To: design team
Subject: kick-off, four-axis SCARA robot

An automation rental firm wants a SCARA robot for packing and light assembly cells. Units change site every few weeks, get knocked about and return to a small workshop. Plan for 1,500 a year.

**Work**
- Reach 800 mm, stroke 200 mm, payload 5 kg rated and 10 kg at most.
- Serve points down to 300 mm from its own axis, over 110° either side of straight ahead.
- Tool speed 8 m/s in plan at full stretch, 1 m/s vertically, 2,000°/s in roll.
- Accelerate 10 kg sideways at 2 g, which is 200 N at the tool.
- Repeat within ±0.03 mm in plan, whichever side it comes from.

**Fit**
- Bench: four M12 bolts on 160 x 212 mm, with two 8 mm dowels 212 mm apart midway between them.
- Grippers clamp 20 mm of a 25 h7 shaft and need an 18 mm hole through it.
- Grippers need 15 signal lines, two 6 mm and two 4 mm air hoses, from the base to the forearm.
- The existing control cabinet connects by a 13.5 mm drive cable and an 8 mm signal cable.
- Stay under 700 mm high and within 320 x 270 mm at the base, connectors included, cables aside.
- 45 kg at most, so that two people can lift it.

**Hard use**
- Dry halls with carton dust.
- With drive power off, the load stays where it is. After a stop, someone must be able to move the tool by hand.
- No finger may reach moving drive parts.
- The forearm's signal connector takes a 100 N push.
- After storage it must know its position without a homing run.
- Any motor should come out without taking the arm apart.

We machine, bend sheet, paint and assemble in house. Our suppliers include stampers, moulders, foundries, forges, extruders, rubber shops and electronics assemblers.

# The design

**Two links and their torque**

I start with the link lengths. Two links of 400 mm give the 800 mm reach. Folded to 142°, they bring the tool to 2 x 400 x cos 71° = 260 mm from the shoulder axis, inside the 300 asked. Links of 500 and 300 mm at the same fold would stop at 322 mm.

At 2 g the payload alone asks 10 x 19.6 x 0.8 = 157 N m of the shoulder and 78 N m of the elbow, and the arms' own inertia comes on top. A planetary gearbox with one arc minute of play would move the tool 0.23 mm at 800 mm, so both joints get strain wave reducers with crossed roller bearings. The shoulder has a size 32 at 80:1, which takes 304 N m at peak. The elbow has a high-torque size 25 at 50:1, which takes 127 N m. The motors aren't the limit: 750 W at 2.39 N m gives 191 N m through 80:1, where the reducer is rated at 118. The elbow's 400 W motor gives 63.5 N m against 51. I therefore have the drives limit the current to what the reducers take.

At 360°/s and 600°/s the motors turn at 4,800 and 5,000 rpm, and the tool moves at 6.28 x 0.8 + 10.47 x 0.4 = 9.2 m/s.

I could put the elbow motor in the base and run a belt along the arm. That takes 1.2 kg off the elbow, or 0.19 kg m² about the shoulder, where the payload alone has 6.4. A 3% gain doesn't pay for another belt, so the motor stands on the elbow axis.

Each wave generator's cam floats 0.3 mm each way on its hub and is driven through an Oldham ring, so it centres itself despite the chain of pilots behind it. The price is play, which I return to in the check.

**One shaft that lifts and turns**

The grippers fix the shaft at 25 mm with an 18 mm bore. A separate screw beside a splined shaft would need a guided yoke travelling 200 mm inside the nose, loaded off its axis. I use a ball screw spline instead: one shaft with two turning nuts. The spline nut sits in the forearm's floor, close to the tool. The screw nut sits on a bracket above it.

With the shaft down, the tool is 245 mm below the spline nut's sleeve. A side load of 200 N makes 49 N m, or 66 MPa if I count only the metal inside the groove roots. The shaft bends 200 x 245³ / (3 x 210,000 x 13,400) = 0.35 mm while it accelerates, so the motion needs time to settle.

The lead is 25 mm. At 1 m/s the nut turns at 2,400 rpm and the motor, through 42 and 28 teeth, at 3,600. With the same belt, a lead of 10 would ask 9,000 rpm of a motor that stops at 6,000. The 200 W motor's 0.64 N m gives 0.64 x 1.5 x 2π / 0.025 = 241 N before losses, against 98 N of payload.

Roll needs about 12:1. One belt stage from a 20-tooth pulley would need 240 teeth, a wheel 382 mm across in a forearm 162 mm wide. Two stages, 20 to 80 and 20 to 60, fit. At the 21 N m peak the second belt pulls 21 / 0.0477 = 440 N, and the high-torque belt may work at 680.

If only the screw nut were held, the shaft would spiral down through it. The lift and roll motors therefore both have brakes. With 10 kg hanging, the screw puts about 0.4 N m on the nuts. That is under 0.3 N m at the lift motor and 0.04 at the roll motor, and each brake holds 1.27. A button on the forearm releases both; it needs the 24 V supply, which stays on after a stop. Pressed, it drops the load, so I have every stop short the windings of both motors, since no line tells the cabinet of the button; how slowly it sinks has to be tested.

**Getting the lines past two joints**

The cup reducers have no through hole. Hollow ones with room for the harness would push both motors off their axes. I lead the lines up a mast behind the shoulder and through a conduit whose swivel fittings stand on the two joint axes. Its span never changes, and the lines mainly twist. Four hoses and four cables take 140 mm² of the 452 in the 24 mm bore, which leaves room for ten single wires. They lie loose between two clamps.

The mast must not stop the folded forearm. At 142° the forearm's flank passes 178 mm from the shoulder axis and the mast's rear corner stands at 166, so 12 mm remain. This is why the forearm tapers toward the nose.

**Castings, covers and small parts**

Base, inner arm, forearm chassis and mast are A356, gravity die cast. At 1,500 a year steel moulds are worth having, and the process accepts the sand cores that make base and mast hollow, which pressure die casting wouldn't. It asks for 1.2 to 2° of draft on most faces, and 2.5 mm left on machined ones. The spline nut's bore and the dowel holes of the screw nut's bracket are finished in one set-up, because the two nuts must stand in line.

The shoulder reducer stands on a turned steel seat, which also holds the stop blocks and, on an aluminium adapter, the motor. Cover and lower guard are moulded in PC-ABS with at least 3° of draft on their outlines. The cover's six M3 screws pass through 5 mm holes under large washers, to allow for the moulding's length. Pulleys are turned from 6061 and toothed. The harness bracket and motor plates are laser cut and bent steel; the screw nut's bracket is machined from 6061. The forearm's connector sits on the 3 mm steel harness bracket, which takes most of the plug's push off the plastic cover.

**Building it and taking it apart**

The shoulder drive goes into the base as a unit, then the inner arm with the elbow reducer. The forearm is built on the bench with its belts and shaft, and screwed on. The elbow motor follows from above. Then come mast, bracket, conduit and harness, rear panel and cover.

**Check against the brief**

- Reach and stroke: met, 800 and 200 mm. Fully down, the shaft ends 14 mm below the mounting face, so the bench must leave room there, and more once the bellows lengthen the shaft.
- Working area: met as drawn, 260 mm inner radius against 300 and ±125° against 110°. What the stops' dampers leave of it has to be checked.
- Speeds: met by the drives' ratings, 9.2 m/s for 8, 1.1 m/s for 1 and 2,360°/s for 2,000.
- 10 kg at 2 g: to be tested. I estimate 125 of the elbow's 127 N m, so there is no reserve. Bellows and a longer shaft may add 2 / (19.6 x 0.4) = 0.255 kg at most; anything beyond must come off the nose.
- Repeatability: to be tested. Hub slots of one width for all rings need 0.07 mm of play, and the shoulder's then gives (0.07 + 0.03) / 28.7 / 80 x 800 = 0.035 mm at the tool, and the elbow's as much again. That would miss the target when the tool comes from mixed sides. Each hub's slots are therefore cut to its own ring, with 0.01 mm of play, and the two stay a pair: (0.01 + 0.03) / 28.7 / 80 x 800 = 0.014 mm, or 0.028 with the elbow's. The test must cover mixed sides too, as the reducers' own hysteresis comes on top.
- Bench and gripper: met. The foot has four 13.5 mm holes on 160 x 212 mm and, midway, two 8 mm dowel holes 212 mm apart. The shaft is 25 mm with an 18 mm bore, and grippers need 20 mm of its length. 27 mm of shaft are free below the lower collar.
- Signal lines, hoses and cabinet cables: met, with a 15-way socket, two 6 mm and two 4 mm hose unions at each end, and glands for the 13.5 and 8 mm cables.
- Size: met as drawn, about 627 mm high where 700 are allowed, and 287 x 236 mm over connectors where 320 x 270 are. The height has to be checked with the longer shaft.
- Mass: estimated at 35 to 39 kg, to be weighed.
- Load held with power off: met in height, missed in plan. Shoulder and elbow have no brakes, so a push can swing the arm, and an arm that is moving coasts on. Both need spring brakes with a release button of their own; room and current have to be worked out. Moving the tool by hand: to be tested.
- Fingers: missed at the tool shaft. The spline nut's smooth sleeve turns in the open for 6 mm below the guard, and the stop collars close to 3 mm at the ends of the stroke, where a finger can be caught. The gaps into the housing there are 1.8 mm above and 2.8 below. Bellows out to both collars must enclose all this and turn freely on them; how much longer the shaft gets, and how much more it bends, has to be worked out. The other seams are to be tested with a probe.
- Connector push: to be tested.
- Position after storage: absolute encoders with a backup cell. To be tested. The battery board still needs a second plug, so that a new cell goes on before the old one comes off; the model has only one.
- Motor exchange: met at the shoulder. The wave generator is 81 mm across and the bore for the motor's pilot 70, so a motor screwed straight to the seat would leave only upward, after mast and arms. It sits on an adapter in an 87 mm bore instead and comes out downward with the wave generator, as a unit like the elbow's, through a 120 mm opening in the base's floor. A hatch closes the opening. For this the robot is unbolted and laid on its side, and the rear panel comes off to reach the motor's plugs. To be tested in the forearm: its three motors lift out upward, but the harness bracket stands over them with the harness threaded through it, and must first be lifted aside with its lines.
- Dust: missed as drawn. Until the bellows cover it, the shaft runs bare and greased. It needs wiping whenever a unit returns.
- Knocks between sites: not shown. What the mast, conduit and cover withstand has to be tested.

Two more weak spots remain. The stops hold a hand push or a slow overrun: the shoulder's full 304 N m puts 304,000 / 80 x 12 / 94 = 485 MPa into its buffer's M12 stud, which yields at 940. But an arm with 5 kg at full speed carries about 176 J at the shoulder by estimate, so the controller must brake first. A crash bends the buffer pin, and the forearm may then reach the mast. Both stops must take the rated load at full speed; dampers for that have to be worked out, and their travel must come out of the working range. The harness also bends tighter than usual in the mast's fitting at the ends of the shoulder's range. It is a wearing part, but its life there must be proved by a twisting test before release, and if that is too short, the fitting needs a wider bend.

The model that follows has no bellows, no brakes at shoulder and elbow, no dampers and no second plug for the backup cell yet. All four hold up its release.

design.py (build123d, millimetres) builds the pieces and their assembly, and ends with product, the parts list, where each made piece names the folder of its shop programs. Its other words: bodies: what moves as one, the first standing still; joins: how the copies of a body hold; joints: a tree, each at 0 in the pose drawn; stops: copies that meet at the end of a range; loops: pins that close a linkage; couples: gears, screws, belts and cables; order: each copy with the way it comes from, and how far; show: about six seconds of the product at work; stands: false if it is held, hung or bolted down; mounted: what a wall, door or bench holds; carries: the load of its use; yearly: how many are made in a year; spec: the ratings, loads, sizes and flows of such a product; drives: what moves each axis; tools: tool points with their payload; unit: two parts of one bought reducer or screw; harnesses: wires and cables with their ends, holds and runs, cut to length. Part 1 of 4:

FILE: design.py
"""Four-axis SCARA robot: reach 800 (400 + 400), stroke 200, payload 5 kg rated and 10 kg at most."""
from collections import namedtuple
from functools import cache
from math import acos, asin, cos, degrees, hypot, pi, radians, sin, sqrt, tan

from build123d import *


UP, DOWN, REAR, FRONT, FAR, NEAR = (0, 0, 1), (0, 0, -1), (1, 0, 0), (-1, 0, 0), (0, 1, 0), (0, -1, 0)
STANDING = (Align.CENTER, Align.CENTER, Align.MIN)
PITCH = {3: 0.5, 4: 0.7, 5: 0.8, 6: 1.0, 8: 1.25, 10: 1.5, 12: 1.75}
TAP_DRILL = {3: 2.5, 4: 3.3, 5: 4.2, 6: 5.0, 8: 6.8, 10: 8.5, 12: 10.2}
CLEAR = {3: 3.4, 4: 4.5, 5: 5.5, 6: 6.6, 8: 9.0, 10: 11.0, 12: 13.5}
POINT_ANGLE = 140
SLIP, TIGHT, LEAD_IN = 0.03, 0.08, 0.5  # play of a pilot, grip of a press fit, chamfer on both
EDGE_BREAK = 0.4  # on the cut edges that a hand meets
REAM_STOCK, ZERO_PIN = 0.2, 5  # a gauge pin through two reamed holes sets a joint's zero
LARGE_DOWEL, SMALL_DOWEL, DOWEL_L, DOWEL_IN, DOWEL_GRIP = 6, 5, 20, 11, 0.02  # ISO 8734, pressed into the lower piece
DOWEL_PLAY, DOWEL_TRAVEL = 0.03, 1  # of a dowel in a slip hole or across a slot, and along the slot
SEAL_CORD, SEAL_DEPTH, SEAL_W = 1.5, 1.15, 2  # O-rings on faces, squeezed 23%
STOCK = 2.5  # left on the faces of a casting that are machined
DRAFT, CORE_DRAFT, CAST_R = 1.2, 2, 4

# A set of like holes. depth: of the thread if tapped; head: (diameter, depth) of a counterbore; sink: diameter of a countersink.
Holes = namedtuple("Holes", "name mouths way d depth tap blind head sink ream", defaults=(False, False, None, None, False))


def polar(r, angle):
    return r * cos(radians(angle)), r * sin(radians(angle))


def circle_of(pcd, count, z, first=0, x=0):
    return [(x + u, v, z) for u, v in (polar(pcd / 2, first + 360 * k / count) for k in range(count))]


def both_sides(places, z):
    return [(x, side * y, z) for x, y in places for side in (-1, 1)]


def at_height(places, z):
    return [(p[0], p[1], z) for p in places]


# ---- Skeleton
ARM_L, FOREARM_L, STROKE = 400, 400, 200
BASE_H, SEAT_TOP, ARM_Z, FOREARM_Z = 162, 181, 194, 283
J1_RANGE, J2_RANGE, J4_RANGE = 125, 142, 360
J1_RATIO, J2_RATIO, LEAD = 80, 50, 25

# ---- Servo motors, flange sizes 80 and 60; the shaft points up from the flange face
Frame = namedtuple("Frame", "side pilot pcd screw flange shaft shaft_l key key_l keyway rotor end_thread")
FRAME_80 = Frame(80, 70, 90, 6, 8, 19, 35, 6, 25, 12.3, 40, 16)
FRAME_60 = Frame(60, 50, 70, 5, 7, 14, 30, 5, 20, 9.3, 28, 12.5)
J1_STATOR_L, J2_STATOR_L, WRIST_STATOR_L, BRAKE_L, ENCODER_L = 85, 71, 53, 28, 22
PILOT_H, KEY_START, SOCKET_OUT, SOCKET_BACK = 3, 7, 7, 12

# ---- Base
FOOT_FRONT, BASE_REAR, FOOT_W, FOOT_T, FOOT_R = -93, 166, 236, 11, 8
BASE_R, BASE_WALL, BASE_FLOOR, BASE_DECK, BASE_BACK = 92, 7, 8, 14, 11  # walls
SEAT_SPIGOT, WINDOW_W, WINDOW_H, PANEL_Z = 140, 124, 108, 80
CABLE_X, CABLE_HOLE = 136, 32
LINER_BORE, LINER_HALF, LINER_COLLAR, LINER_SEAT, LINER_PLAY = 24, 17.5, 36, 2, 0.2
LINER_SOCKET, LINER_FLOOR = 28.4, 4  # it takes the end of the mast's conduit
MAST_FRONT_SCREWS = [(107, 38)]
MAST_REAR_SCREWS, ANCHOR_SCREWS = [(148, 38)], [(146, 23)]  # both pairs are sunk flush
EARTH_BAR_X, EARTH_BAR_T, EARTH_BAR_H, EARTH_BAR_Y, EARTH_SPOT, EARTH_PITCH = 130, 8, 40, 15, 12, 13  # a rib across the floor, faced bright for the earth terminals
PANEL_W, PANEL_H, SHEET_T = 158, 136, 3
GASKET_W, GASKET_H, GASKET_R, GASKET_T, GASKET_GAP, GASKET_PLAY = 134, 118, 10, 1.5, 1, 0.6  # squeezed a third in its recess
PANEL_SCREWS = [(side * 72, v) for side in (-1, 1) for v in (-61, 0, 61)]
SEAT_PCD = 160
SEAT_SCREWS, SEAT_DOWEL_AT = [polar(SEAT_PCD / 2, 12 + 48 * k) for k in range(4)], polar(SEAT_PCD / 2, 84)  # clear of the stop blocks
BASE_FEET = Holes("bench bolts M12", both_sides([(-35, 106), (125, 106)], 0), UP, CLEAR[12], FOOT_T)
BASE_DOWELS = Holes("bench dowels", both_sides([(45, 106)], 0), UP, 8, FOOT_T, ream=True)
BASE_ANCHOR = Holes("cable anchor screws", both_sides(ANCHOR_SCREWS, BASE_H), DOWN, CLEAR[4], BASE_DECK, head=(8, 5))
BASE_SEAT = Holes("seat screws", both_sides(SEAT_SCREWS, BASE_H), DOWN, 8, 16, tap=True, blind=True)
BASE_SEAT_DOWEL = Holes("seat dowel", [(*SEAT_DOWEL_AT, BASE_H)], DOWN, LARGE_DOWEL - DOWEL_GRIP, DOWEL_IN, blind=True, ream=True)
BASE_MAST_FRONT = Holes("mast front screws", both_sides(MAST_FRONT_SCREWS, BASE_H), DOWN, 5, BASE_DECK, tap=True)
BASE_MAST_REAR = Holes("mast rear screws", both_sides(MAST_REAR_SCREWS, BASE_H), DOWN, 5, BASE_DECK, tap=True)
BASE_PANEL = Holes("panel screws", [(BASE_REAR, u, PANEL_Z + v) for u, v in PANEL_SCREWS], FRONT, 4, 6.5, tap=True, blind=True)
HATCH_HOLE, HATCH_D, HATCH_PCD, HATCH_DEPTH = 120, 146, 132, 3.3  # the shoulder motor's way out, closed flush with the underside
BASE_HATCH = Holes("hatch screws", circle_of(HATCH_PCD, 4, HATCH_DEPTH, 45), UP, 4, BASE_FLOOR - HATCH_DEPTH, tap=True)
HATCH_FIX = Holes("base screws", circle_of(HATCH_PCD, 4, SHEET_T, 45), DOWN, CLEAR[4], SHEET_T, sink=9)
BASE_EARTH = Holes("earth screws", [(EARTH_BAR_X, EARTH_BAR_Y + k * EARTH_PITCH, EARTH_BAR_H - 5) for k in range(4)], FRONT, 4, EARTH_BAR_T + 1, tap=True)

# ---- Rear panel: across to the far side, and up from its middle
Gland = namedtuple("Gland", "at thread across cable")
DRIVE_GLAND, SIGNAL_GLAND, GLAND_OUT = Gland((-38, -32), 25, 30, 13.5), Gland((0, -32), 20, 24, 8), 23  # metric threads to IEC 60423
AIR_6_AT, AIR_4_AT = [(-46, 37), (-18, 37)], [(-46, 12), (-18, 12)]
AIR_THREAD = {6: 12, 4: 10}
USER_SOCKET_AT, EARTH_AT, SCREEN_AT, CELL_CLIP_AT = (32, 41), (37, -38), (-17, -48), (-32, -7)
DSUB_W, DSUB_H, DSUB_PITCH, DSUB_BODY = 28.8, 11.4, 33.3, 27.5  # cut-out and rear shell of a 15-way D-sub, IEC 60807-3
DSUB_CONTACTS = [(1.37 * k, 1.42 * row) for first, row in ((7, 1), (6, -1)) for k in range(first, -8, -2)]  # contacts 1 to 15, seen from outside
CELL_D, CELL_L = 14.5, 50
Clip = namedtuple("Clip", "bore band width tail")
CELL_P_CLIP, HARNESS_P_CLIP, GUIDE_P_CLIP, CLIP_TAIL_T = Clip(CELL_D, 1, 10, 14), Clip(16, 2, 12, 17), Clip(25, 1.5, 12, 20), 2
BOARD_T, BOARD_HOLE, STANDOFF_D, STANDOFF_L = 1.6, 3.2, 4.2, 8
BASE_BOARD, BASE_BOARD_HOLES, BASE_BOARD_AT = (58, 48), (50, 40), (30, 7)
ARM_BOARD, ARM_BOARD_HOLES = (62, 70), (44, 62)

# ---- Shoulder: seat, and a size 32 cup-type strain wave unit; heights from the top of the seat
SEAT_D, SEAT_T, SEAT_DROP, SEAT_PLAY = 180, SEAT_TOP - BASE_H, 6, 0.12
R1_D, R1_FLANGE, R1_PCD, R1_PILOT, R1_PILOT_H = 138, 12, 125, 110, 5
R1_BODY, R1_H, R1_OUT, R1_OUT_PCD, R1_WAVE, R1_WAVE_T, R1_WAVE_Z = 113, 45, 80, 55, 80.6, 15, -4
STOP_R, STOP_W, STOP_T, STOP_ANGLE, STOP_HALF_ANGLE, BUFFER_D, BUFFER_STUD = 80, 14, 12, 36, 11.5, 16, 18
STOP_DOWEL_ANGLES, J1_ZERO_AT = (-7.2, 7.2), polar(STOP_R, 167)
SEAT_BASE = Holes("base screws", both_sides(SEAT_SCREWS, 0), DOWN, CLEAR[8], SEAT_T, head=(14, 8.5))
SEAT_DOWEL = Holes("base dowel", [(*SEAT_DOWEL_AT, 0)], DOWN, LARGE_DOWEL, SEAT_T, ream=True)
SEAT_ZERO = Holes("zero pin", [(*J1_ZERO_AT, 0)], DOWN, ZERO_PIN, 10, blind=True, ream=True)
SEAT_REDUCER = Holes("reducer screws", circle_of(R1_PCD, 12, 0, 15), DOWN, 6, 11, tap=True, blind=True)
SEAT_STOP = Holes("stop screws", both_sides([polar(STOP_R, STOP_ANGLE)], 0), DOWN, 6, 12, tap=True, blind=True)
SEAT_STOP_DOWELS = Holes("stop dowels", both_sides([polar(STOP_R, STOP_ANGLE + a) for a in STOP_DOWEL_ANGLES], 0),
                         DOWN, LARGE_DOWEL - DOWEL_GRIP, DOWEL_IN, blind=True, ream=True)
SEAT_BOTTOM = -SEAT_T - SEAT_DROP
J1_ADAPTER_D, J1_ADAPTER_T, J1_ADAPTER_SPIGOT, J1_ADAPTER_PCD = 110, 9, 87, 97  # the wave generator passes the spigot's bore in the seat
J1_ADAPTER_SEAL, J1_GROOVE_D, J1_GROOVE_Z = (84, 2), 83.8, -12.5
SEAT_ADAPTER = Holes("adapter screws", circle_of(J1_ADAPTER_PCD, 4, SEAT_BOTTOM + J1_ADAPTER_T, 20), UP, 4, 6, tap=True, blind=True)  # they stop short of the grease
J1_ADAPTER_MOTOR = Holes("motor screws", circle_of(FRAME_80.pcd, 4, SEAT_BOTTOM, 45), UP, 6, J1_ADAPTER_T, tap=True)
J1_ADAPTER_FIX = Holes("seat screws", circle_of(J1_ADAPTER_PCD, 4, SEAT_BOTTOM, 20), UP, CLEAR[4], J1_ADAPTER_T, head=(8, 2.5))
STOP_HOLE = Holes("screw", [(STOP_R, 0, STOP_T)], DOWN, CLEAR[6], STOP_T, head=(10.5, 6.5))
STOP_DOWELS = Holes("dowels", [(*polar(STOP_R, a), STOP_T) for a in STOP_DOWEL_ANGLES], DOWN, LARGE_DOWEL + DOWEL_PLAY, STOP_T, ream=True)

# ---- Wave generators: each cam floats on its hub and is driven through an Oldham ring, so that it centres itself in the flexspline
Hub = namedtuple("Hub", "frame boss web flange neck neck_l pcd cap")  # web: the cam's thickness round the boss
J1_HUB, J2_HUB = Hub(FRAME_80, 38, 14, 58, 32, 7, 30, 47), Hub(FRAME_60, 30, 8, 47, 26, 7, 23, 38)
OLDHAM_T, OLDHAM_LUG_W, OLDHAM_LUG_H, OLDHAM_FLOAT, END_PLAY = 4, 6, 3, 0.3, 0.1  # float: each way across the axis
HUB_FLANGE_T, HUB_CAP_T = 5, 2
HUB_SLOT_W = OLDHAM_LUG_W - SLIP + 0.01  # cut to the measured lugs of the hub's own ring

# ---- Inner arm: from the shoulder axis and its underside
ARM_R, ARM_H, ARM_EDGE_R = 76.5, 81, 2.5
ARM_WALL, ARM_RIB, ARM_HUB_R, HUB_RIBS = 7, 6, 53, 6
BRACE_T, BRACES = 4, [((-86, 6), (-144, 74)), ((-152, 74), (-264, -74)), ((-272, 74), (-330, 6))]  # diagonal ribs, each with its mirror image
ARM_WEB_Z, ARM_WEB_T, ARM_WELL_D, ARM_RELIEF_D = SEAT_TOP + R1_H - ARM_Z, 14, 78, R1_BODY + 5
CAP_D, CAP_T, CAP_PCD, SKIRT_Z, SKIRT_D = 106, 2, 97, 29, 87
STOP_BAR_X, STOP_BAR_W, STOP_BAR_H, ELBOW_BUFFER_R = 81, 16, 7, 83
STOP_BAR_L = 107  # across the arm
DISH_R, DISH_DEPTH, DISH_RIBS, DISH_RIB = 69, 7, 12, 3.5  # the ribbed recess round the elbow
J2_ZERO_AT = polar(63, 44)  # from the elbow axis

# ---- Elbow: a size 25 cup-type strain wave unit, its toothed mouth up toward the motor; depths from the underside of the forearm
R2_D, R2_FLANGE, R2_PCD = 110, 12, 102
R2_PILOT, R2_PILOT_H = 67, 4  # the oval wave generator, 62.3 on its long axis, passes the bore of this pilot
R2_BODY, R2_H, R2_OUT, R2_OUT_PCD, R2_WAVE, R2_WAVE_T, R2_WAVE_Z = 86, 38, 62, 42, 61, 12, -3
ELBOW_SEAT_Z, ELBOW_WEB_T, ELBOW_WELL_D, ELBOW_WELL_Z, ELBOW_SUMP_D, OUT_PILOT_H = FOREARM_Z - R2_H - ARM_Z, 13, 116, 67, 88, 2
ADAPTER_D, ADAPTER_T, ADAPTER_SPIGOT, ADAPTER_DROP, ADAPTER_PCD = 92, 10, R2_PILOT, 9, 81
ADAPTER_SEAL, SEAL_GROOVE_D, SEAL_GROOVE_W, SEAL_GROOVE_Z = (64, 2), 63.8, 2.65, -6  # an O-ring and its groove
ARM_OUTPUT = Holes("shoulder output screws", circle_of(R1_OUT_PCD, 8, ARM_WEB_Z, 22.5), UP, CLEAR[10], ARM_WEB_T + STOCK)
ARM_SPLINE = Holes("elbow output screws", circle_of(R2_OUT_PCD, 8, ELBOW_SEAT_Z, 22.5, -ARM_L), DOWN, CLEAR[8], ELBOW_WEB_T)
ARM_TOP_CAP = Holes("upper cap screws", circle_of(CAP_PCD, 4, ARM_H - CAP_T, 45), DOWN, 3, 8, tap=True, blind=True)
ARM_LOW_CAP = Holes("lower cap screws", circle_of(CAP_PCD, 4, SKIRT_Z, 45, -ARM_L), UP, 3, 8, tap=True, blind=True)
ARM_BUFFER = Holes("buffer", [(-STOP_R, 0, 0)], UP, 12, BUFFER_STUD + 3, tap=True, blind=True)
ARM_J1_ZERO = Holes("shoulder's zero pin", [(*J1_ZERO_AT, 0)], UP, ZERO_PIN, 18, ream=True)
ARM_ZERO_WAY = Holes("way to the zero pin", [(*J1_ZERO_AT, ARM_H)], DOWN, 8, ARM_H - ARM_J1_ZERO.depth, blind=True)
ARM_J2_ZERO = Holes("elbow's zero pin", [(J2_ZERO_AT[0] - ARM_L, J2_ZERO_AT[1], ARM_H - DISH_DEPTH)], DOWN, ZERO_PIN, 18, ream=True)
CAP_HOLES = Holes("screws", circle_of(CAP_PCD, 4, CAP_T, 45), DOWN, CLEAR[3], CAP_T, sink=6.75)
ADAPTER_MOTOR = Holes("motor screws", circle_of(FRAME_60.pcd, 4, ADAPTER_T, 45), DOWN, 5, ADAPTER_T, tap=True)
ADAPTER_FIX = Holes("chassis screws", circle_of(ADAPTER_PCD, 4, ADAPTER_T), DOWN, CLEAR[4], ADAPTER_T)

# ---- Belts, HTD 5M: teeth of the small and the large pulley, length, width, lower edge
Stage = namedtuple("Stage", "small large length width z")
BELT_PITCH, CORD_DEPTH, BELT_BACK = 5, 0.57, 1.5
GROOVE_R, GROOVE_DEPTH, GROOVE_FLARE, TOOTH_TIP_R = 1.56, 2.16, 7, 0.48  # the HTD 5M pulley groove, JB/T 7512.2
MODULE = BELT_PITCH / pi
LIFT, ROLL_1, ROLL_2 = Stage(28, 42, 750, 9, 50.5), Stage(20, 80, 500, 9, 13), Stage(20, 60, 560, 15, 27.5)


def tip_r(teeth):
    return round(teeth * MODULE / 2 - CORD_DEPTH, 2)


def centres(stage):
    """The distance between the shafts at which a belt is taut."""
    step, span = (stage.large - stage.small) * MODULE / 2, stage.length / 2
    for _ in range(20):
        lean = asin(step / span)
        span = (stage.length - (stage.small + stage.large) * BELT_PITCH / 2 - 2 * step * lean) / (2 * cos(lean))
    return span


QUILL_X, MOTOR_Y = -FOREARM_L, 33
IDLER_X = QUILL_X + centres(ROLL_2)
LIFT_MOTOR_AT = (QUILL_X + sqrt(centres(LIFT) ** 2 - MOTOR_Y ** 2), -MOTOR_Y)
ROLL_MOTOR_AT = (IDLER_X + sqrt(centres(ROLL_1) ** 2 - MOTOR_Y ** 2), MOTOR_Y)
FLANGE_T, PULLEY_FACE, PULLEY_HUB_L, PULLEY_SET_Z, SET_SCREW_L = 1.5, 12, 9, 17, 5  # each motor pulley goes on until it is flush with the shaft's end
ROLL_STEP, ROLL_FLANGE, LIFT_STEP, LIFT_FLANGE, PULLEY_HUB = 26, 37, 36, 49, 25
WHEEL_HOLLOW, WHEEL_WEB, WHEEL_HUB_D, WHEEL_HUB_H = 112, 7, 34, 1.5
PINION_Z, PINION_FOOT, PINION_FACE, PINION_BORE = 16.5, WHEEL_WEB + WHEEL_HUB_H + FLANGE_T, 17, 19
PINION_L = PINION_FOOT + PINION_FACE + FLANGE_T
WHEEL_HOLES = Holes("lightening holes", circle_of(74, 6, PULLEY_FACE), DOWN, 24, WHEEL_WEB)
BEARING_BORE, BEARING_D, BEARING_W, BEARING_LAND, BEARING_SEAT, JOURNAL = 10, 22, 6, 13, 21.99, 9.99  # 6900: the turning ring in 22 M7, the still one on 10 g6
BEARING_RELIEF, SPACER_L, SPACER_BORE, SPACER_D, SPACER_LAND = 22.4, 5, 10.2, 18.6, 1  # the spacer's rim keeps it in line for the axle
LOWER_BEARING_Z, UPPER_BEARING_Z = PINION_FOOT, PINION_FOOT + BEARING_W + SPACER_L  # both lie clear of what is pressed on outside
AXLE_FOOT_D, AXLE_FOOT_T, AXLE_SCREW_Y, AXLE_TIP = 44, 6, 15, 3
Circlip = namedtuple("Circlip", "groove width t band")
AXLE_CLIP, QUILL_CLIP = Circlip(9.6, 1.1, 1, 1.7), Circlip(23.9, 1.3, 1.2, 3)  # DIN 471
AXLE_HOLES = Holes("foot screws", both_sides([(0, AXLE_SCREW_Y)], 0), UP, 5, AXLE_FOOT_T, tap=True)

# ---- Ball screw spline 25 x 25 with two rotary nuts
QUILL_D, QUILL_BORE, QUILL_Z, QUILL_L = 25, 18, 186, 437
BALL_D, BALL_ROWS = 3.5, circle_of(QUILL_D + 1.5, 4, 0, 45)
NUT_D, NUT_FLANGE, NUT_FLANGE_T, NUT_PCD, NUT_SPIGOT, NUT_BODY_L = 66, 86, 7, 75, 52, 10
SLEEVE_D, SPLINE_L, SPLINE_FACE, SCREW_NUT_L, SCREW_NUT_FACE = 41, 71, 19, 58, 22
SPLINE_PCD, SCREW_NUT_PCD, PULLEY_BORE = 44, 38, 27
ROLL_PULLEY_L, ROLL_PULLEY_SEAT, ROLL_PULLEY_WEB, ROLL_PULLEY_HOLLOW, ROLL_PULLEY_HUB = 27.5, 3, 6, 80, 88
LIFT_PULLEY_L, LIFT_PULLEY_SEAT = 14, 8
ROLL_PULLEY_HOLES = Holes("nut screws", circle_of(SPLINE_PCD, 6, ROLL_PULLEY_SEAT + ROLL_PULLEY_WEB), DOWN, CLEAR[5], ROLL_PULLEY_WEB)
LIFT_PULLEY_HOLES = Holes("nut screws", circle_of(SCREW_NUT_PCD, 6, LIFT_PULLEY_L - LIFT_PULLEY_SEAT), DOWN, CLEAR[6], LIFT_PULLEY_L - LIFT_PULLEY_SEAT)
COLLAR_D, COLLAR_T, COLLAR_SLIT, COLLAR_SCREW_X, COLLAR_SEAT, COLLAR_BORE = 45, 12, 1.5, 17, 5, 7.5
CUSHION_D, CUSHION_BORE, CUSHION_T, PAD_T, OVERTRAVEL = 43, 26, 6, 3, 3  # the stroke ends so far short of the rubber each way
# The cushion's seat is a hood that stands still over the turning screw nut
HOOD_D, HOOD_BORE, HOOD_FLANGE_T, HOOD_LID_T, HOOD_GAP, HOOD_HUB_D, HOOD_HUB_H = 46, 42.5, 3, 3, 1, 60, 7
HOOD_H = SCREW_NUT_L - SCREW_NUT_FACE - NUT_FLANGE_T + HOOD_GAP + HOOD_LID_T
HOOD_HOLES = Holes("nut screws", circle_of(NUT_PCD, 6, HOOD_FLANGE_T), DOWN, CLEAR[5], HOOD_FLANGE_T)

# ---- Forearm chassis: from the elbow axis and its underside
NOSE_X, NOSE_R, TAIL_X, TAIL_R, TAIL_CENTRE = -470, 48, 71, 76, 10
FOREARM_HALF, FLANK_R, FLANK_TAPER = 81, 1400, 5.5  # the straight taper lets the folded forearm pass the mast
BAND_H, RIM_Z = 60, 65
BAND_TOP, SEAM = (1.6, 1.5, 1.2), (4, 3.5, 1.3)  # how far flank, nose and tail stand back from the underside's outline
CHASSIS_FLOOR, CHASSIS_RIM, BOSS_D, BOSS_SPOT, WALL_BLEND = 7, 3.5, 11, 17, 4.5
ELBOW_PAD_D, ELBOW_PAD_Z, NUT_PAD_D, IDLER_PAD_D, IDLER_PAD_Z, ROLL_PLATE_Z = 111, 15, 90, 54, 6.5, 35
SLOT_TRAVEL, BUFFER_BOSS_D = 4, 24
ELBOW_FLOOR, BULKHEAD_X, BULKHEAD_T, BULKHEAD_Z = 13, -72.5, 6, 32  # a thick floor and a cross wall tie the elbow pad to the walls
SLIDE_W, SLIDE_SCREW_X, SLIDE_TAB_X, SLIDE_TAB_H, SLIDE_JACK_Z = 24.5, -72, -95, 17, 11  # the axle's slide, from the axle
GUIDE_W, GUIDE_END, GUIDE_R, GUIDE_PAD_W, JACK_POST_X, JACK_POST_Z = 25, -104, 10, 34, -116, 23
PLATE_T, PLATE_SLOTS = 5, [(-41, 8), (-41, 31.5), (41, -20), (41, 20)]  # along the arm and outward from the motor; a belt runs between the front pair's bosses
PLATE_HALF_L, PLATE_IN, PLATE_OUT, TAB_X, TAB_Y, TAB_W, TAB_H, JACK_DROP, JACK_L = 51, 30, 37, 60, 20, 16, 25, 17, 25
LIFT_BOSSES = [(LIFT_MOTOR_AT[0] + u, -MOTOR_Y - v, RIM_Z) for u, v in PLATE_SLOTS]
ROLL_BOSSES = [(ROLL_MOTOR_AT[0] + u, MOTOR_Y + v, ROLL_PLATE_Z) for u, v in PLATE_SLOTS]
BRIDGE_T, BRIDGE_SCREWS, BRIDGE_DOWEL_AT, BRIDGE_HALF, BRIDGE_REAR = 10, [(49, 50), (93, 54)], (71, 52), 60, 101
BRACKET_SCREWS, TOE_SCREW = [(47, 44), (27, 58)], (-280, 56)
GUARD_SCREWS = [(-30, 40), (88, 26)]
CHASSIS_REDUCER = Holes("reducer screws", circle_of(R2_PCD, 12, 0, 15), UP, CLEAR[4], ELBOW_PAD_Z + STOCK)
CHASSIS_NUT = Holes("spline nut screws", circle_of(NUT_PCD, 6, 0, 0, QUILL_X), UP, 5, NUT_BODY_L, tap=True)
CHASSIS_GUARD = Holes("guard screws", both_sides([(QUILL_X + x, y) for x, y in GUARD_SCREWS], 0), UP, 3, CHASSIS_FLOOR, tap=True)
CHASSIS_BUFFER = Holes("buffer", [(-ELBOW_BUFFER_R, 0, 0)], UP, 12, BUFFER_STUD, tap=True)
CHASSIS_SLIDE = Holes("slide screw", [(IDLER_X + SLIDE_SCREW_X, 0, 0)], UP, 4, IDLER_PAD_Z + STOCK, tap=True)
CHASSIS_ZERO = Holes("zero pin", [(*J2_ZERO_AT, 0)], UP, ZERO_PIN, 10, blind=True, ream=True)
CHASSIS_DOWELS = Holes("nut bracket dowels", both_sides([(QUILL_X + BRIDGE_DOWEL_AT[0], BRIDGE_DOWEL_AT[1])], RIM_Z), DOWN, SMALL_DOWEL - DOWEL_GRIP, DOWEL_IN, blind=True, ream=True)
CHASSIS_ADAPTER = Holes("adapter screws", circle_of(ADAPTER_PCD, 4, ELBOW_PAD_Z), DOWN, 4, 7.5, tap=True, blind=True)  # they stop short of the grease
CHASSIS_EARTH = Holes("earth screw", [(-10, -64, RIM_Z)], DOWN, 4, 10, tap=True, blind=True)
CHASSIS_LIFT = Holes("lift plate screws", LIFT_BOSSES, DOWN, 4, 10, tap=True, blind=True)
CHASSIS_ROLL = Holes("roll plate screws", ROLL_BOSSES, DOWN, 4, 10, tap=True, blind=True)
CHASSIS_BRIDGE = Holes("nut bracket screws", both_sides([(QUILL_X + x, y) for x, y in BRIDGE_SCREWS], RIM_Z), DOWN, 5, 12, tap=True, blind=True)
CHASSIS_BRACKET = Holes("harness bracket screws", both_sides([*BRACKET_SCREWS, TOE_SCREW], RIM_Z), DOWN, 4, 10, tap=True, blind=True)

# ---- Cover: its roof as rows of x, half width, height of the crown, height of the shoulder
ROOF = [(-470, 51, 94, 81), (-440, 52, 96, 81), (-410, 53, 99, 81), (-380, 56, 101, 81), (-350, 59, 105, 82), (-320, 61, 121, 86),
        (-290, 64, 141, 99), (-260, 66, 159, 125), (-230, 67, 175, 149), (-200, 68, 190, 169), (-170, 69, 203, 186), (-140, 69, 212, 201),
        (-110, 69, 215, 206), (-80, 69, 215, 208), (-50, 68, 214, 209), (-20, 67, 214, 210), (10, 66, 214, 210), (40, 66, 214, 210), (75, 66, 214, 210)]
COVER_WALL, COVER_DRAFT, NOSE_LEAN, COVER_TOP, COVER_EDGE_R = 3, 3, 5, 214, 4
NECK_D, NECK_TOP, NECK_BLEND, NECK_HOLE = 54, 121, 4, COLLAR_D + 1.5  # cover and guard come off over the stop collars
SWIVEL_HOLE, SLOT_W, USER_WINDOW = 57, 46, (-214, -143, 54)  # at the roof; the cover lifts off past the conduit
COVER_HOLE, COVER_WASHER_D, COVER_WASHER_T, NOSE_GAP = 5, 9, 0.8, 1.5  # play for the moulding's length and the bracket's bends
SHELF_Z, SHELF_END, SLOPE, SLOPE_L, BRACKET_W = 210, -130, 23.7, 116, 70
LEG_ANGLE, TOE_L, TOE_HALF, LEG_CLAMP_AT = 72, 14, 62, (-16, 60)  # the bracket's front leg; the harness clamp across and down it
AIR_ROWS, AIR_Y, USER_SOCKET_S, SLOPE_SCREW_S = {4: 52, 6: 78}, 17, 28, 99  # down the slope from the shelf
SLOPE_POST, SLOPE_PAD = STANDOFF_L - SHEET_T, 9  # heights of a standoff and of the screw's seat over the slope
BUTTON_THREAD, BUTTON_IN = 8, 16
TOP_SCREW_X, REAR_SCREW_Y = -36, 31
NOSE_SCREW_Z, NOSE_SCREW_L, NOSE_THREAD_L = 70.5, 10, 4.8  # ISO 2342
REAR_SCREW_S = (10, 124)  # up from the seam; the lower pair stands clear of the bracket's bend
ARM_BOARD_S, ARM_EARTH_AT = 96, (-108, -2)
HANGER_X, HANGER_Z, HANGER_W, HANGER_DROP = -96, 164, 30, 34  # the flange that carries the harness guide ends above the harness
BUTTON_TIE, ENCODER_TIE, TIE_SLOT, TIE_PITCH = (-50, -26), (-100, -18), (5, 3), 9  # bridges for cable ties in the shelf

# ---- Guard under the nose: from the quill axis
GUARD_STEPS, GUARD_WALL, GUARD_DRAFT = [(108, 20), (81, 30), (54.5, 46)], 2, 3  # diameter, depth
FAIRING_L, FAIRING_TAIL_R, FAIRING_KEEL = 132, 28, [(38, 20), (80, 16.5), (112, 10.5)]
NOTCH_D = 8
GUARD_ROOT_R, NOTCH_BLEND = GUARD_WALL / 2, 0.9  # at the roots of steps and notches, and where a notch's back meets the shell

# ---- Mast: from the shoulder axis and the top of the base
MAST_H, MAST_FRONT, MAST_REAR, MAST_HEAD_R, MAST_HEAD_REAR, MAST_RAKE, MAST_EDGE_R = 260, 111, 165, 31, 34, 19.5, 6
MAST_KNEE_Z, MAST_BEAM, MAST_CHIN_R, MAST_KEEL = 171, 56.5, 46, (34, 19)
MAST_KEEL_HALF, MAST_WALL, MAST_END_T, MAST_HEAD_T = 13, 5, 12, 20
MAST_FLOOR = 8  # cored down to the thickness of the foot plate, through which it is fed
MAST_BENDS, MAST_BEND_R = (155, 198), 55  # heights of the corners of the conduit that lines the mast
MAST_FOOT_X, MAST_FOOT_W, MAST_FOOT_T, MAST_SPOT = 98, 92, 7, 6
MAST_FRONT_HOLES = Holes("front screws", both_sides(MAST_FRONT_SCREWS, 0), UP, CLEAR[5], MAST_FOOT_T + 1)
MAST_REAR_HOLES = Holes("rear screws", [(x, y, MAST_FOOT_T + (MAST_FOOT_W / 2 - abs(y)) * tan(radians(DRAFT))) for x, y, _ in both_sides(MAST_REAR_SCREWS, 0)],
                        DOWN, CLEAR[5], MAST_FOOT_T + 1, sink=11.2)
ANCHOR_X, ANCHOR_DROP, ANCHOR_W = 113, 34, 48

# ---- Conduit and its swivel fittings
SWIVEL_D, SWIVEL_H, SWIVEL_THREAD, SWIVEL_THREAD_L = 50, 20, 32, 11  # M32 x 1.5 to IEC 60423
KNEE_Z, KNEE_ANGLE, KNEE_D, CUFF_D, CUFF_FROM, CUFF_TO = 30, 45, 29, 40, 29, 42
CONDUIT_D, CONDUIT_ROOT, CONDUIT_BORE, CONDUIT_PITCH = 28, 25, 24, 5  # nominal width 23, thin-walled
CLAW_BACK = 5  # the cuff's claw snaps into the groove this far inside its mouth
CONDUIT_ARCH = [(-306, 598), (-238, 613), (-170, 600), (-102, 553)]


# ================================================================ Features that many pieces share
def outline(corners, plane=Plane.XY):
    """A polygon on a plane; a third number rounds that corner."""
    with BuildSketch() as sketch:
        Polygon(*[c[:2] for c in corners], align=None)
        for u, v, r in (c for c in corners if len(c) > 2):
            fillet(sketch.vertices().sort_by_distance((u, v, 0))[0], r)
    face = sketch.sketch.face()
    return plane * (face if face.normal_at().Z > 0 else -face)


def slab(x0, x1, width, r, plane=Plane.XY):
    return outline([(x0, -width / 2, r), (x1, -width / 2, r), (x1, width / 2, r), (x0, width / 2, r)], plane)


def level(z):
    return Plane.XY.offset(z)


def turned(corners, x=0, y=0, mode=Mode.ADD):
    """Revolves (radius, height) corners about an upright axis."""
    revolve(outline(corners, Plane((x, y, 0), REAR, NEAR)), Axis((x, y, 0), UP), mode=mode)


def disc(d, z0, z1, x=0, y=0, mode=Mode.ADD):
    with Locations((x, y, min(z0, z1))):
        Cylinder(d / 2, abs(z1 - z0), align=STANDING, mode=mode)


def bore(d, mouth, floor, x=0, y=0, lead=0):
    """A flat-bottomed bore, with a lead-in at its mouth."""
    disc(d, mouth, floor, x, y, Mode.SUBTRACT)
    if lead:
        turned([(0, mouth), (d / 2 + lead, mouth), (d / 2, mouth + (lead if floor > mouth else -lead))], x, y, Mode.SUBTRACT)


def drill_size(holes):
    return TAP_DRILL[holes.d] if holes.tap else round(holes.d - REAM_STOCK, 1) if holes.ream else holes.d


def drilled_depth(holes):
    """How far the drill's full diameter goes: three pitches past a blind thread, and a little past a reamer."""
    return holes.depth + (0 if not holes.blind else 3 * PITCH[holes.d] if holes.tap else 1.5 if holes.ream else 0)


def drill(*sets):
    for holes in sets:
        r, core, end = holes.d / 2, drill_size(holes) / 2, drilled_depth(holes)
        mouth = [(0, 0), (r, 0)]
        if holes.head:
            mouth = [(0, 0), (holes.head[0] / 2, 0), (holes.head[0] / 2, holes.head[1]), (r, holes.head[1])]
        if holes.sink:
            mouth = [(0, -0.2), (holes.sink / 2 + 0.2, -0.2), (r, holes.sink / 2 - r)]
        tip = [(core, holes.depth), (core, end), (0, end + core / tan(radians(POINT_ANGLE / 2)))] if holes.blind else [(0, holes.depth)]
        cutter = Solid.revolve(outline([*mouth, (r, holes.depth), *tip], Plane.XZ), 360, Axis.Z)
        with Locations(*[Plane(m, z_dir=holes.way).location for m in holes.mouths]):
            add(cutter, mode=Mode.SUBTRACT)


def lean(height, angle=DRAFT):
    return height * tan(radians(angle))


def boss(d, floor, top, x=0, y=0, root=3):
    """A drafted boss, d across at its top, with a fillet onto the floor."""
    r = d / 2 + lean(top - floor, CORE_DRAFT)
    turned([(0, floor - 1), (r + root + 0.2, floor - 1), (r + root + 0.2, floor), (r, floor, root), (d / 2, top), (0, top)], x, y)


def corners_in(sketch):
    def kinked(vertex):
        a, b = (edge.tangent_at(t) for edge in sketch.edges() for t in (0, 1) if (edge @ t - Vector(vertex)).length < 0.001)
        return a.cross(b).length > 0.1

    return sketch.vertices().filter_by(kinked)


def rim_of(faces):
    return [edge for face in faces for edge in face.edges() if sum(edge in other.edges() for other in faces) == 1]


def break_outline(face):
    chamfer(face.outer_wire().edges(), EDGE_BREAK)


def pocket(face, depth, r=CAST_R, draft=CORE_DRAFT):
    """A drafted prism from a face, with its far edges rounded."""
    with BuildPart() as prism:
        extrude(face, depth, taper=draft)
        fillet(prism.faces().sort_by(Axis(face.center(), face.normal_at()))[-1].edges(), r)
    return prism.part


# ================================================================ Base
def base_plan(r, rear, corner, z):
    with BuildSketch(level(z)) as plan:
        with BuildLine():
            Polyline((0, -r), (rear, -r), (rear, r), (0, r))
            ThreePointArc((0, r), (-r, 0), (0, -r))
        make_face()
        if corner:
            fillet(plan.vertices().group_by(Axis.X)[-1], corner)
    return plan.sketch.face()


@cache
def base_skin():
    rear = BASE_REAR + 1.5 + lean(BASE_H)
    with BuildPart() as skin:
        extrude(slab(FOOT_FRONT - 2 * CAST_R, rear + 2 * CAST_R, FOOT_W + 2, FOOT_R, level(-STOCK)), FOOT_T + STOCK)
        add(pocket(base_plan(BASE_R, rear, FOOT_R + 4, FOOT_T), BASE_H + STOCK - FOOT_T, CAST_R + 1, DRAFT))
        fillet(skin.faces().filter_by(Plane.XY).sort_by(Axis.Z)[1].inner_wires()[0].edges(), 3)
        extrude(slab(FOOT_FRONT - 1, rear + 1, FOOT_W, FOOT_R, level(-STOCK)), BASE_H + 3 * STOCK, taper=DRAFT, mode=Mode.INTERSECT)
    return skin.part


@cache
def base_room():
    """The cored room, with its three openings run out as far as the core prints."""
    ring_z = BASE_H - 24  # a deeper ring takes the seat's threads
    back, deck = BASE_REAR - BASE_BACK, BASE_H - BASE_DECK
    with BuildPart() as room:
        extrude(base_plan(BASE_R - BASE_WALL, 2 * BASE_REAR, 0, BASE_FLOOR), BASE_H, taper=DRAFT)
        extrude(outline([(-BASE_R, 0), (back, 0), (back, deck), (BASE_R + 5, deck, 6), (BASE_R - 3, ring_z, 6), (-BASE_R, ring_z)], Plane.XZ), BASE_R, both=True, mode=Mode.INTERSECT)
        fillet(room.faces().sort_by(Axis.X)[-1].edges().sort_by(Axis.Z)[1:3], FOOT_R - 2)
        roof = [f for f in room.faces() if f.normal_at().Z > 0.3]
        fillet(rim_of(roof) + room.faces().sort_by(Axis.Z)[0].edges(), 3)
        disc(SEAT_SPIGOT - 2 * STOCK, ring_z - 1, BASE_H + STOCK)
        disc(HATCH_HOLE, -STOCK - 1, BASE_FLOOR + 1)
        extrude(slab(-WINDOW_W / 2, WINDOW_W / 2, WINDOW_H, 6, Plane((BASE_REAR - 2 * BASE_BACK, 0, PANEL_Z), FAR, REAR)), 4 * BASE_BACK)
        add(pocket(slab(EARTH_BAR_X - EARTH_BAR_T - 1, EARTH_BAR_X + STOCK, BASE_R, 3, Plane((0, EARTH_BAR_Y - 7 + BASE_R / 2, BASE_FLOOR))), EARTH_BAR_H - BASE_FLOOR, 1), mode=Mode.SUBTRACT)
        fillet(room.edges(Select.NEW), 2)
    return room.part


def make_base():
    with BuildPart() as base:
        add(base_skin())
        add(base_room(), mode=Mode.SUBTRACT)
        split(bisect_by=Plane.XY)
        split(bisect_by=level(BASE_H), keep=Keep.BOTTOM)
        split(bisect_by=Plane.YZ.offset(BASE_REAR), keep=Keep.BOTTOM)
        break_outline(base.faces().sort_by(Axis.Z)[0])
        chamfer(base.faces().sort_by(Axis.X)[-1].edges().sort_by(Axis.Z)[-1], EDGE_BREAK)
        bore(SEAT_SPIGOT, BASE_H, BASE_H - SEAT_DROP - 2, lead=LEAD_IN)
        bore(CABLE_HOLE, BASE_H, BASE_H - BASE_DECK - 1, CABLE_X)
        bore(LINER_COLLAR, BASE_H, BASE_H - LINER_SEAT, CABLE_X, lead=LEAD_IN)
        bore(HATCH_D + 0.6, 0, HATCH_DEPTH)
        half = (GASKET_W + GASKET_PLAY) / 2
        extrude(slab(-half, half, GASKET_H + GASKET_PLAY, GASKET_R, Plane((BASE_REAR, 0, PANEL_Z), FAR, REAR)), -GASKET_GAP, mode=Mode.SUBTRACT)
        for x, y, _ in BASE_FEET.mouths:
            bore(BASE_FEET.d, 0, 1, x, y, LEAD_IN)
        for holes in (BASE_FEET, BASE_DOWELS):
            for x, y, _ in holes.mouths:
                bore(holes.d, FOOT_T, 1, x, y, EDGE_BREAK)
        first, *_, last = (Vector(mouth) for mouth in BASE_EARTH.mouths)
        with BuildSketch(Plane((first + last) / 2, FAR, REAR)):
            SlotCenterToCenter((last - first).length, EARTH_SPOT)
        extrude(amount=STOCK, mode=Mode.SUBTRACT)
        drill(BASE_FEET, BASE_DOWELS, BASE_ANCHOR, BASE_SEAT, BASE_SEAT_DOWEL, BASE_MAST_FRONT, BASE_MAST_REAR, BASE_PANEL, BASE_EARTH, BASE_HATCH)
    return base.part


# ================================================================ Mast
def mast_side(y, inset, keel, z0, z1):
    """The mast's side view at y, drawn in by inset; keel (0 to 1) draws front and underside in toward the crease."""
    inset += lean(y, CORE_DRAFT)
    under = MAST_BEAM - inset - keel * MAST_KEEL[1]
    front, rear, head, chin = MAST_FRONT + inset + keel * MAST_KEEL[0], MAST_REAR - inset, MAST_HEAD_REAR - inset, inset - MAST_HEAD_R - 1.5

    def raked(x, depth):
        return x, MAST_KNEE_Z + lean(BASE_REAR - x, MAST_RAKE) - depth / cos(radians(MAST_RAKE))

    return outline([(front, z0), (rear, z0), (*raked(rear, inset), 7), (*raked(head, inset), 3), (head, z1), (chin, z1),
                    (*raked(chin, under), MAST_CHIN_R - inset - keel * MAST_KEEL[1]), (*raked(front, under), 9)], Plane.XZ.offset(-y))


@cache
def mast_body(inset, z0, z1):
    half = MAST_HEAD_R - inset
    keel_y = MAST_KEEL_HALF - inset / 2
    with BuildPart() as body:
        loft([mast_side(0, inset, 0, z0, z1), mast_side(keel_y, inset, 0, z0, z1), mast_side(keel_y + 1.1 * (MAST_HEAD_R - MAST_KEEL_HALF), inset, 1.1, z0, z1)], ruled=True)
        extrude(base_plan(half, 2 * BASE_REAR, 0, z0 - 1), 2 * MAST_H, mode=Mode.INTERSECT)
        flank = body.faces().filter_by(Plane.XZ).sort_by(Axis.Y)[-1]
        back = mast_side(half, inset, 0, z0 - 9, z1 + 9).outer_wire()
        fillet([e for e in flank.edges() if back.distance_to(e @ 0.5) < 0.1], MAST_EDGE_R - inset / 2)
        mirror(about=Plane.XZ)
    return body.part


@cache
def mast_skin():
    def foot(y):
        step = lean(y, DRAFT)
        top = MAST_FOOT_T + lean(MAST_FOOT_W / 2 - y, DRAFT)
        return outline([(MAST_FOOT_X + step, -STOCK - 1 + step), (BASE_REAR + 0.3 - step, -STOCK - 1 + step), (BASE_REAR + 0.3 - step, top), (MAST_FOOT_X + step, top, 2)], Plane.XZ.offset(-y))

    crest = MAST_H + STOCK + 1
    with BuildPart() as skin:
        loft([foot(0), foot(MAST_FOOT_W / 2)])
        mirror(about=Plane.XZ)
        add(mast_body(0, 1, crest + 1))
        extrude(outline([(-40, crest - lean(40)), (0, crest), (40, crest - lean(40)), (40, crest + 5), (-40, crest + 5)], Plane.YZ), 50, both=True, mode=Mode.SUBTRACT)
    return skin.part


@cache
def mast_room():
    with BuildPart() as room:
        add(mast_body(MAST_WALL, MAST_FLOOR, MAST_H - MAST_HEAD_T))
        disc(CABLE_HOLE - 2 * STOCK, -30, 2 * MAST_END_T, CABLE_X)
        disc(SWIVEL_THREAD - 1.5 - 2 * STOCK, MAST_H - MAST_HEAD_T - 4, MAST_H + 30)
    return room.part


def make_mast():
    with BuildPart() as mast:
        add(mast_skin())
        add(mast_room(), mode=Mode.SUBTRACT)
        split(bisect_by=Plane.XY)
        split(bisect_by=level(MAST_H), keep=Keep.BOTTOM)
        for end in (0, -1):
            break_outline(mast.faces().sort_by(Axis.Z)[end])
        bore(SWIVEL_THREAD, MAST_H, MAST_H - MAST_END_T - 3)
        bore(SWIVEL_THREAD - 1.5, MAST_H, MAST_H - MAST_HEAD_T - 1)
        bore(CABLE_HOLE, 0, MAST_FLOOR + 1, CABLE_X, lead=LEAD_IN)
        for x, y, _ in MAST_FRONT_HOLES.mouths:  # flats for the screw heads, milled from the front
            with BuildSketch(Plane((x + 5, y + 5 * y / abs(y), MAST_FOOT_T + MAST_SPOT / 2), FAR, FRONT)):
                SlotCenterToCenter(20, MAST_SPOT)
            extrude(amount=20, mode=Mode.SUBTRACT)
        drill(MAST_FRONT_HOLES, MAST_REAR_HOLES)
    return mast.part


# ================================================================ Inner arm
def arm_bays():
    """The ribbed underside: diagonal braces between the two hubs keep the open section from twisting."""
    inner = ARM_R - ARM_WALL
    with BuildSketch(level(-STOCK)) as bays:
        with Locations((-ARM_L / 2, 0)):
            Rectangle(ARM_L - 2 * 15, 2 * inner)
        for side in (-1, 1):
            for (x0, y0), (x1, y1) in BRACES:
                SlotCenterPoint(((x0 + x1) / 2, side * (y0 + y1) / 2), (x1, side * y1), BRACE_T, mode=Mode.SUBTRACT)
        with Locations((-BUFFER_D, 0), (-ARM_L, 0)):  # the shoulder's wall is thicker in front, for the buffer
            Circle(inner + ARM_RIB, mode=Mode.SUBTRACT)
        fillet(bays.vertices(), 7)
    return bays.sketch.faces()

def hub_bays(x, z, inside, outside):
    """The pockets between the ribs that tie a hub to the wall round it."""
    with BuildSketch(Plane((x, 0, z))) as bays:
        Circle(outside)
        Circle(inside, mode=Mode.SUBTRACT)
        with PolarLocations(outside, HUB_RIBS):
            Rectangle(outside, ARM_RIB, mode=Mode.SUBTRACT)
        fillet(bays.vertices(), 5.5)
    return bays.sketch.faces()


def arm_dish():
    """The pockets between the ribs round the elbow; they open into its well."""
    with BuildSketch(Plane((-ARM_L, 0, ARM_H), REAR, DOWN)) as dish:
        Circle(DISH_R)
        Circle(R2_BODY / 2 - 0.5, mode=Mode.SUBTRACT)
        with PolarLocations(DISH_R, DISH_RIBS):
            Rectangle(DISH_R, DISH_RIB, mode=Mode.SUBTRACT)
        fillet(dish.vertices(), 3)
    return dish.sketch.faces()


@cache
def arm_skin():
    with BuildPart() as skin:
        with BuildSketch(level(-STOCK)) as plan:
            with Locations((-ARM_L / 2, 0)):
                SlotCenterToCenter(ARM_L, 2 * ARM_R)
        extrude(amount=ARM_H + STOCK, taper=DRAFT)
        fillet(skin.faces().sort_by(Axis.Z)[-1].edges(), ARM_EDGE_R)
        with BuildSketch(Plane((STOP_BAR_X - ARM_L, 0, ARM_H), FAR, UP), mode=Mode.PRIVATE) as bar:  # the elbow's buffer meets its two ends
            SlotOverall(STOP_BAR_L, STOP_BAR_W)
        add(pocket(bar.sketch.face(), STOP_BAR_H, 1))
        fillet(skin.faces().filter_by(Plane.XY).sort_by(Axis.Z)[1].inner_wires()[0].edges(), 1)
        web = ARM_WEB_Z + ARM_WEB_T + STOCK
        turned([(0, web), (ARM_WELL_D / 2, web, 3), (ARM_WELL_D / 2 + lean(ARM_H - web, CORE_DRAFT), ARM_H), (0, ARM_H)], mode=Mode.SUBTRACT)
        sump, floor, well = ELBOW_SUMP_D / 2 - STOCK, ELBOW_SEAT_Z + OUT_PILOT_H + STOCK, ELBOW_WELL_D / 2 - STOCK
        turned([(0, floor), (sump - 0.5, floor, 3), (sump, ELBOW_WELL_Z + STOCK), (well - 0.5, ELBOW_WELL_Z + STOCK, 3), (well, ARM_H), (0, ARM_H)], -ARM_L, mode=Mode.SUBTRACT)
        add([pocket(face, DISH_DEPTH, 2) for face in arm_dish()], mode=Mode.SUBTRACT)
    return skin.part


@cache
def arm_room():
    inner, roof = ARM_R - ARM_WALL, ARM_H - ARM_WALL
    shoulder, skirt, web, groove = ARM_WEB_Z - OUT_PILOT_H - STOCK, SKIRT_Z - STOCK, ELBOW_SEAT_Z - ELBOW_WEB_T - STOCK, ELBOW_WELL_Z - ARM_WALL
    with BuildPart() as room:
        for x, face, hub, top in ((0, shoulder, ARM_HUB_R - 3, roof), (-ARM_L, skirt, ARM_HUB_R, groove)):
            wall = inner - lean(face + STOCK, CORE_DRAFT)
            turned([(0, -STOCK), (inner, -STOCK), (wall, face, 1.5), (0, face)], x)
            add([pocket(bay, top - face, 3) for bay in hub_bays(x, face, hub, wall - 1.5)])
        turned([(0, skirt), (SKIRT_D / 2 - STOCK, skirt), (SKIRT_D / 2 - STOCK - 0.5, web, 3), (0, web)], -ARM_L)
        for bay in arm_bays():
            add(pocket(bay, roof + STOCK, 3))
    return room.part


def make_inner_arm():
    with BuildPart() as arm:
        add(arm_skin())
        add(arm_room(), mode=Mode.SUBTRACT)
        split(bisect_by=Plane.XY)
        bore(ARM_RELIEF_D, 0, ARM_WEB_Z - OUT_PILOT_H)
        bore(R1_OUT, ARM_WEB_Z - OUT_PILOT_H, ARM_WEB_Z, lead=LEAD_IN)
        bore(ARM_WELL_D - 4, ARM_H, ARM_WEB_Z + ARM_WEB_T)
        bore(CAP_D + 0.6, ARM_H, ARM_H - CAP_T)
        bore(ELBOW_WELL_D, ARM_H, ELBOW_WELL_Z, -ARM_L)
        bore(ELBOW_SUMP_D, ELBOW_WELL_Z, ELBOW_SEAT_Z + OUT_PILOT_H, -ARM_L)
        bore(R2_OUT, ELBOW_SEAT_Z + OUT_PILOT_H, ELBOW_SEAT_Z, -ARM_L, lead=LEAD_IN)
        bore(2 * ARM_HUB_R + 6, 0, SKIRT_Z, -ARM_L)
        bore(SKIRT_D, SKIRT_Z, ELBOW_SEAT_Z - ELBOW_WEB_T, -ARM_L)
        drill(ARM_OUTPUT, ARM_SPLINE, ARM_TOP_CAP, ARM_LOW_CAP, ARM_BUFFER, ARM_J1_ZERO, ARM_ZERO_WAY, ARM_J2_ZERO)
    return arm.part


# ================================================================ Forearm chassis
def forearm_plan(z, flank=0, nose=0, tail=0):
    """The forearm's outline at height z: drawn in by flank all round, the nose by so much more, the flat tail by tail."""
    rear = Vector(TAIL_CENTRE, 0)
    centre = Vector(TAIL_CENTRE - sqrt((FLANK_R - TAIL_R) ** 2 - (FLANK_R - FOREARM_HALF) ** 2), FOREARM_HALF - FLANK_R)
    x, out = NOSE_X + NOSE_R + nose, Vector(polar(1, 90 + FLANK_TAPER))
    front = Vector(x, centre.Y + (FLANK_R - NOSE_R - (x - centre.X) * out.X) / out.Y)
    a = Vector(TAIL_X - tail, sqrt((TAIL_R - flank) ** 2 - (TAIL_X - tail - TAIL_CENTRE) ** 2))
    b, waist = (centre + way * (FLANK_R - flank) for way in ((rear - centre).normalized(), out))
    c, d = (front + way * (NOSE_R - flank) for way in (out, Vector(FRONT)))
    with BuildSketch(level(z)) as plan:
        with BuildLine():
            RadiusArc(a, b, flank - TAIL_R)
            RadiusArc(b, waist, flank - FLANK_R)
            Line(waist, c)
            RadiusArc(c, d, flank - NOSE_R)
            mirror(about=Plane.XZ)
            Line(d, (d.X, -d.Y))
            Line((a.X, -a.Y), a)
        make_face()
    return plan.sketch.face()


def underside_plan(inset=0):
    """The outline of the chassis' underside once it is faced."""
    flank, nose, tail = (step * STOCK / (STOCK + BAND_H) for step in BAND_TOP)
    return forearm_plan(0, flank + inset, nose, tail + inset)


@cache
def chassis_casting():
    top = RIM_Z + STOCK
    flank, nose, _ = SEAM
    inside, free_bosses = forearm_plan(0, flank + CHASSIS_RIM, nose, flank + CHASSIS_RIM - 1), []
    with BuildSketch() as opening:
        add(inside)
        for x, y, z in LIFT_BOSSES + ROLL_BOSSES + CHASSIS_BRIDGE.mouths + CHASSIS_DOWELS.mouths + CHASSIS_BRACKET.mouths + CHASSIS_EARTH.mouths:
            to_wall = inside.outer_wire().closest_points((x, y, 0))[0] - Vector(x, y)
            if to_wall.length > BOSS_D + 3:
                free_bosses.append((x, y, z))
            elif z < RIM_Z:  # bosses near the wall grow out of it
                ledge = Plane((x, y, CHASSIS_FLOOR - 1), to_wall, UP) * base_plan(BOSS_D / 2 + 1, to_wall.length + CHASSIS_RIM, 0, 0)
            else:
                SlotCenterPoint(Vector(x, y) + to_wall * 2, (x, y), BOSS_D, mode=Mode.SUBTRACT)
        fillet(corners_in(opening.sketch_local), WALL_BLEND)
    with BuildPart() as room:
        extrude(level(top) * opening.sketch, top - CHASSIS_FLOOR + 1, DOWN)
        draft(room.faces().filter_by(Plane.XY, reverse=True), level(top), -1.5)
        front, rear = BULKHEAD_X - BULKHEAD_T / 2, BULKHEAD_X + BULKHEAD_T / 2
        extrude(outline([(NOSE_X, 0), (TAIL_X, 0), (TAIL_X, ELBOW_FLOOR), (rear + 0.7, ELBOW_FLOOR, CAST_R), (rear, BULKHEAD_Z, 2), (front, BULKHEAD_Z, 2),
                         (front - 1, CHASSIS_FLOOR, 12), (NOSE_X, CHASSIS_FLOOR)], Plane.XZ), FOREARM_HALF, both=True, mode=Mode.SUBTRACT)
        fillet(rim_of([face for face in room.faces() if face.normal_at().Z < -0.03]), 2)
    with BuildPart() as casting:
        loft([forearm_plan(-STOCK), forearm_plan(BAND_H, *BAND_TOP), forearm_plan(RIM_Z, *SEAM), forearm_plan(top, *(s + 0.1 for s in SEAM))], ruled=True)
        add(room.part, mode=Mode.SUBTRACT)
        boss(ELBOW_PAD_D - 1, ELBOW_FLOOR, ELBOW_PAD_Z + STOCK, root=1.8)
        boss(NUT_PAD_D, CHASSIS_FLOOR, NUT_BODY_L, QUILL_X, root=2)
        boss(IDLER_PAD_D, CHASSIS_FLOOR, IDLER_PAD_Z + STOCK, IDLER_X, root=2)
        add(pocket(slab(QUILL_X, IDLER_X, GUIDE_PAD_W, CAST_R, level(CHASSIS_FLOOR - 1)), IDLER_PAD_Z + STOCK - CHASSIS_FLOOR + 1, 1))
        boss(BOSS_D, IDLER_PAD_Z + STOCK, JACK_POST_Z, IDLER_X + JACK_POST_X, root=2.5)
        boss(BUFFER_BOSS_D, CHASSIS_FLOOR, BUFFER_STUD, -ELBOW_BUFFER_R, root=2.5)
        extrude(ledge, ROLL_PLATE_Z + STOCK - CHASSIS_FLOOR + 1, taper=CORE_DRAFT)
        for x, y, z in free_bosses:
            boss(BOSS_D, CHASSIS_FLOOR, z + STOCK, x, y, 2.5)
        for x, d in ((0, ADAPTER_SPIGOT), (QUILL_X, NUT_D)):
            turned([(0, -STOCK), (d / 2 - STOCK - 0.5, -STOCK), (d / 2 - STOCK + 0.5, 20), (0, 20)], x, mode=Mode.SUBTRACT)
    return casting.part


def make_forearm_chassis():
    with BuildPart() as chassis:
        add(chassis_casting())
        split(bisect_by=Plane.XY)
        split(bisect_by=level(RIM_Z), keep=Keep.BOTTOM)
        extrude(underside_plan(EDGE_BREAK), RIM_Z, taper=-45, mode=Mode.INTERSECT)  # the underside's broken edge
        bore(ELBOW_PAD_D, RIM_Z, ELBOW_PAD_Z)
        bore(IDLER_PAD_D + 6, RIM_Z, IDLER_PAD_Z, IDLER_X)
        extrude(slab(IDLER_X + GUIDE_END, IDLER_X, GUIDE_W, GUIDE_R, level(IDLER_PAD_Z)), 2 * STOCK, mode=Mode.SUBTRACT)
        for x, y, z in ROLL_BOSSES:
            bore(BOSS_SPOT, RIM_Z, z, x, y)
        bore(R2_PILOT, 0, R2_PILOT_H, lead=LEAD_IN)  # one bore centres the reducer from below and the motor from above
        bore(ADAPTER_SPIGOT, ELBOW_PAD_Z, 0, lead=2 * LEAD_IN)
        bore(NUT_D, 0, NUT_BODY_L, QUILL_X, lead=LEAD_IN)
        with BuildSketch():
            with Locations(*both_sides([(IDLER_X, AXLE_SCREW_Y)], 0)):
                SlotCenterToCenter(SLOT_TRAVEL, CLEAR[5])
        extrude(amount=IDLER_PAD_Z, mode=Mode.SUBTRACT)
        drill(CHASSIS_REDUCER, CHASSIS_NUT, CHASSIS_GUARD, CHASSIS_BUFFER, CHASSIS_ADAPTER, CHASSIS_LIFT, CHASSIS_ROLL, CHASSIS_BRIDGE, CHASSIS_BRACKET, CHASSIS_EARTH,
              CHASSIS_SLIDE, CHASSIS_ZERO, CHASSIS_DOWELS)
    return chassis.part


# ================================================================ Cover and guard
# Outer faces of the harness bracket's upright and slope, and the inside of the cover's nose
UPRIGHT = Plane((TAIL_X - SEAM[2] - COVER_WALL, 0, RIM_Z), FAR, Vector(REAR).rotate(Axis.Y, -COVER_DRAFT))
USER_PANEL = Plane((SHELF_END, 0, SHELF_Z), FAR, Vector(UP).rotate(Axis.Y, -SLOPE))
NOSE_RAKE = Vector(-1, 0, lean(1, COVER_DRAFT) + lean(1, NOSE_LEAN)).normalized()
NOSE = Plane((NOSE_X + SEAM[0] + SEAM[1] + COVER_WALL - (NOSE_SCREW_Z - RIM_Z) * NOSE_RAKE.Z / NOSE_RAKE.X, 0, NOSE_SCREW_Z), NEAR, NOSE_RAKE)


def on(plane, places, z=0):
    return [tuple(plane.from_local_coords((u, v, z))) for u, v in places]


REAR_SCREWS = [(side * REAR_SCREW_Y, s) for s in REAR_SCREW_S for side in (-1, 1)]
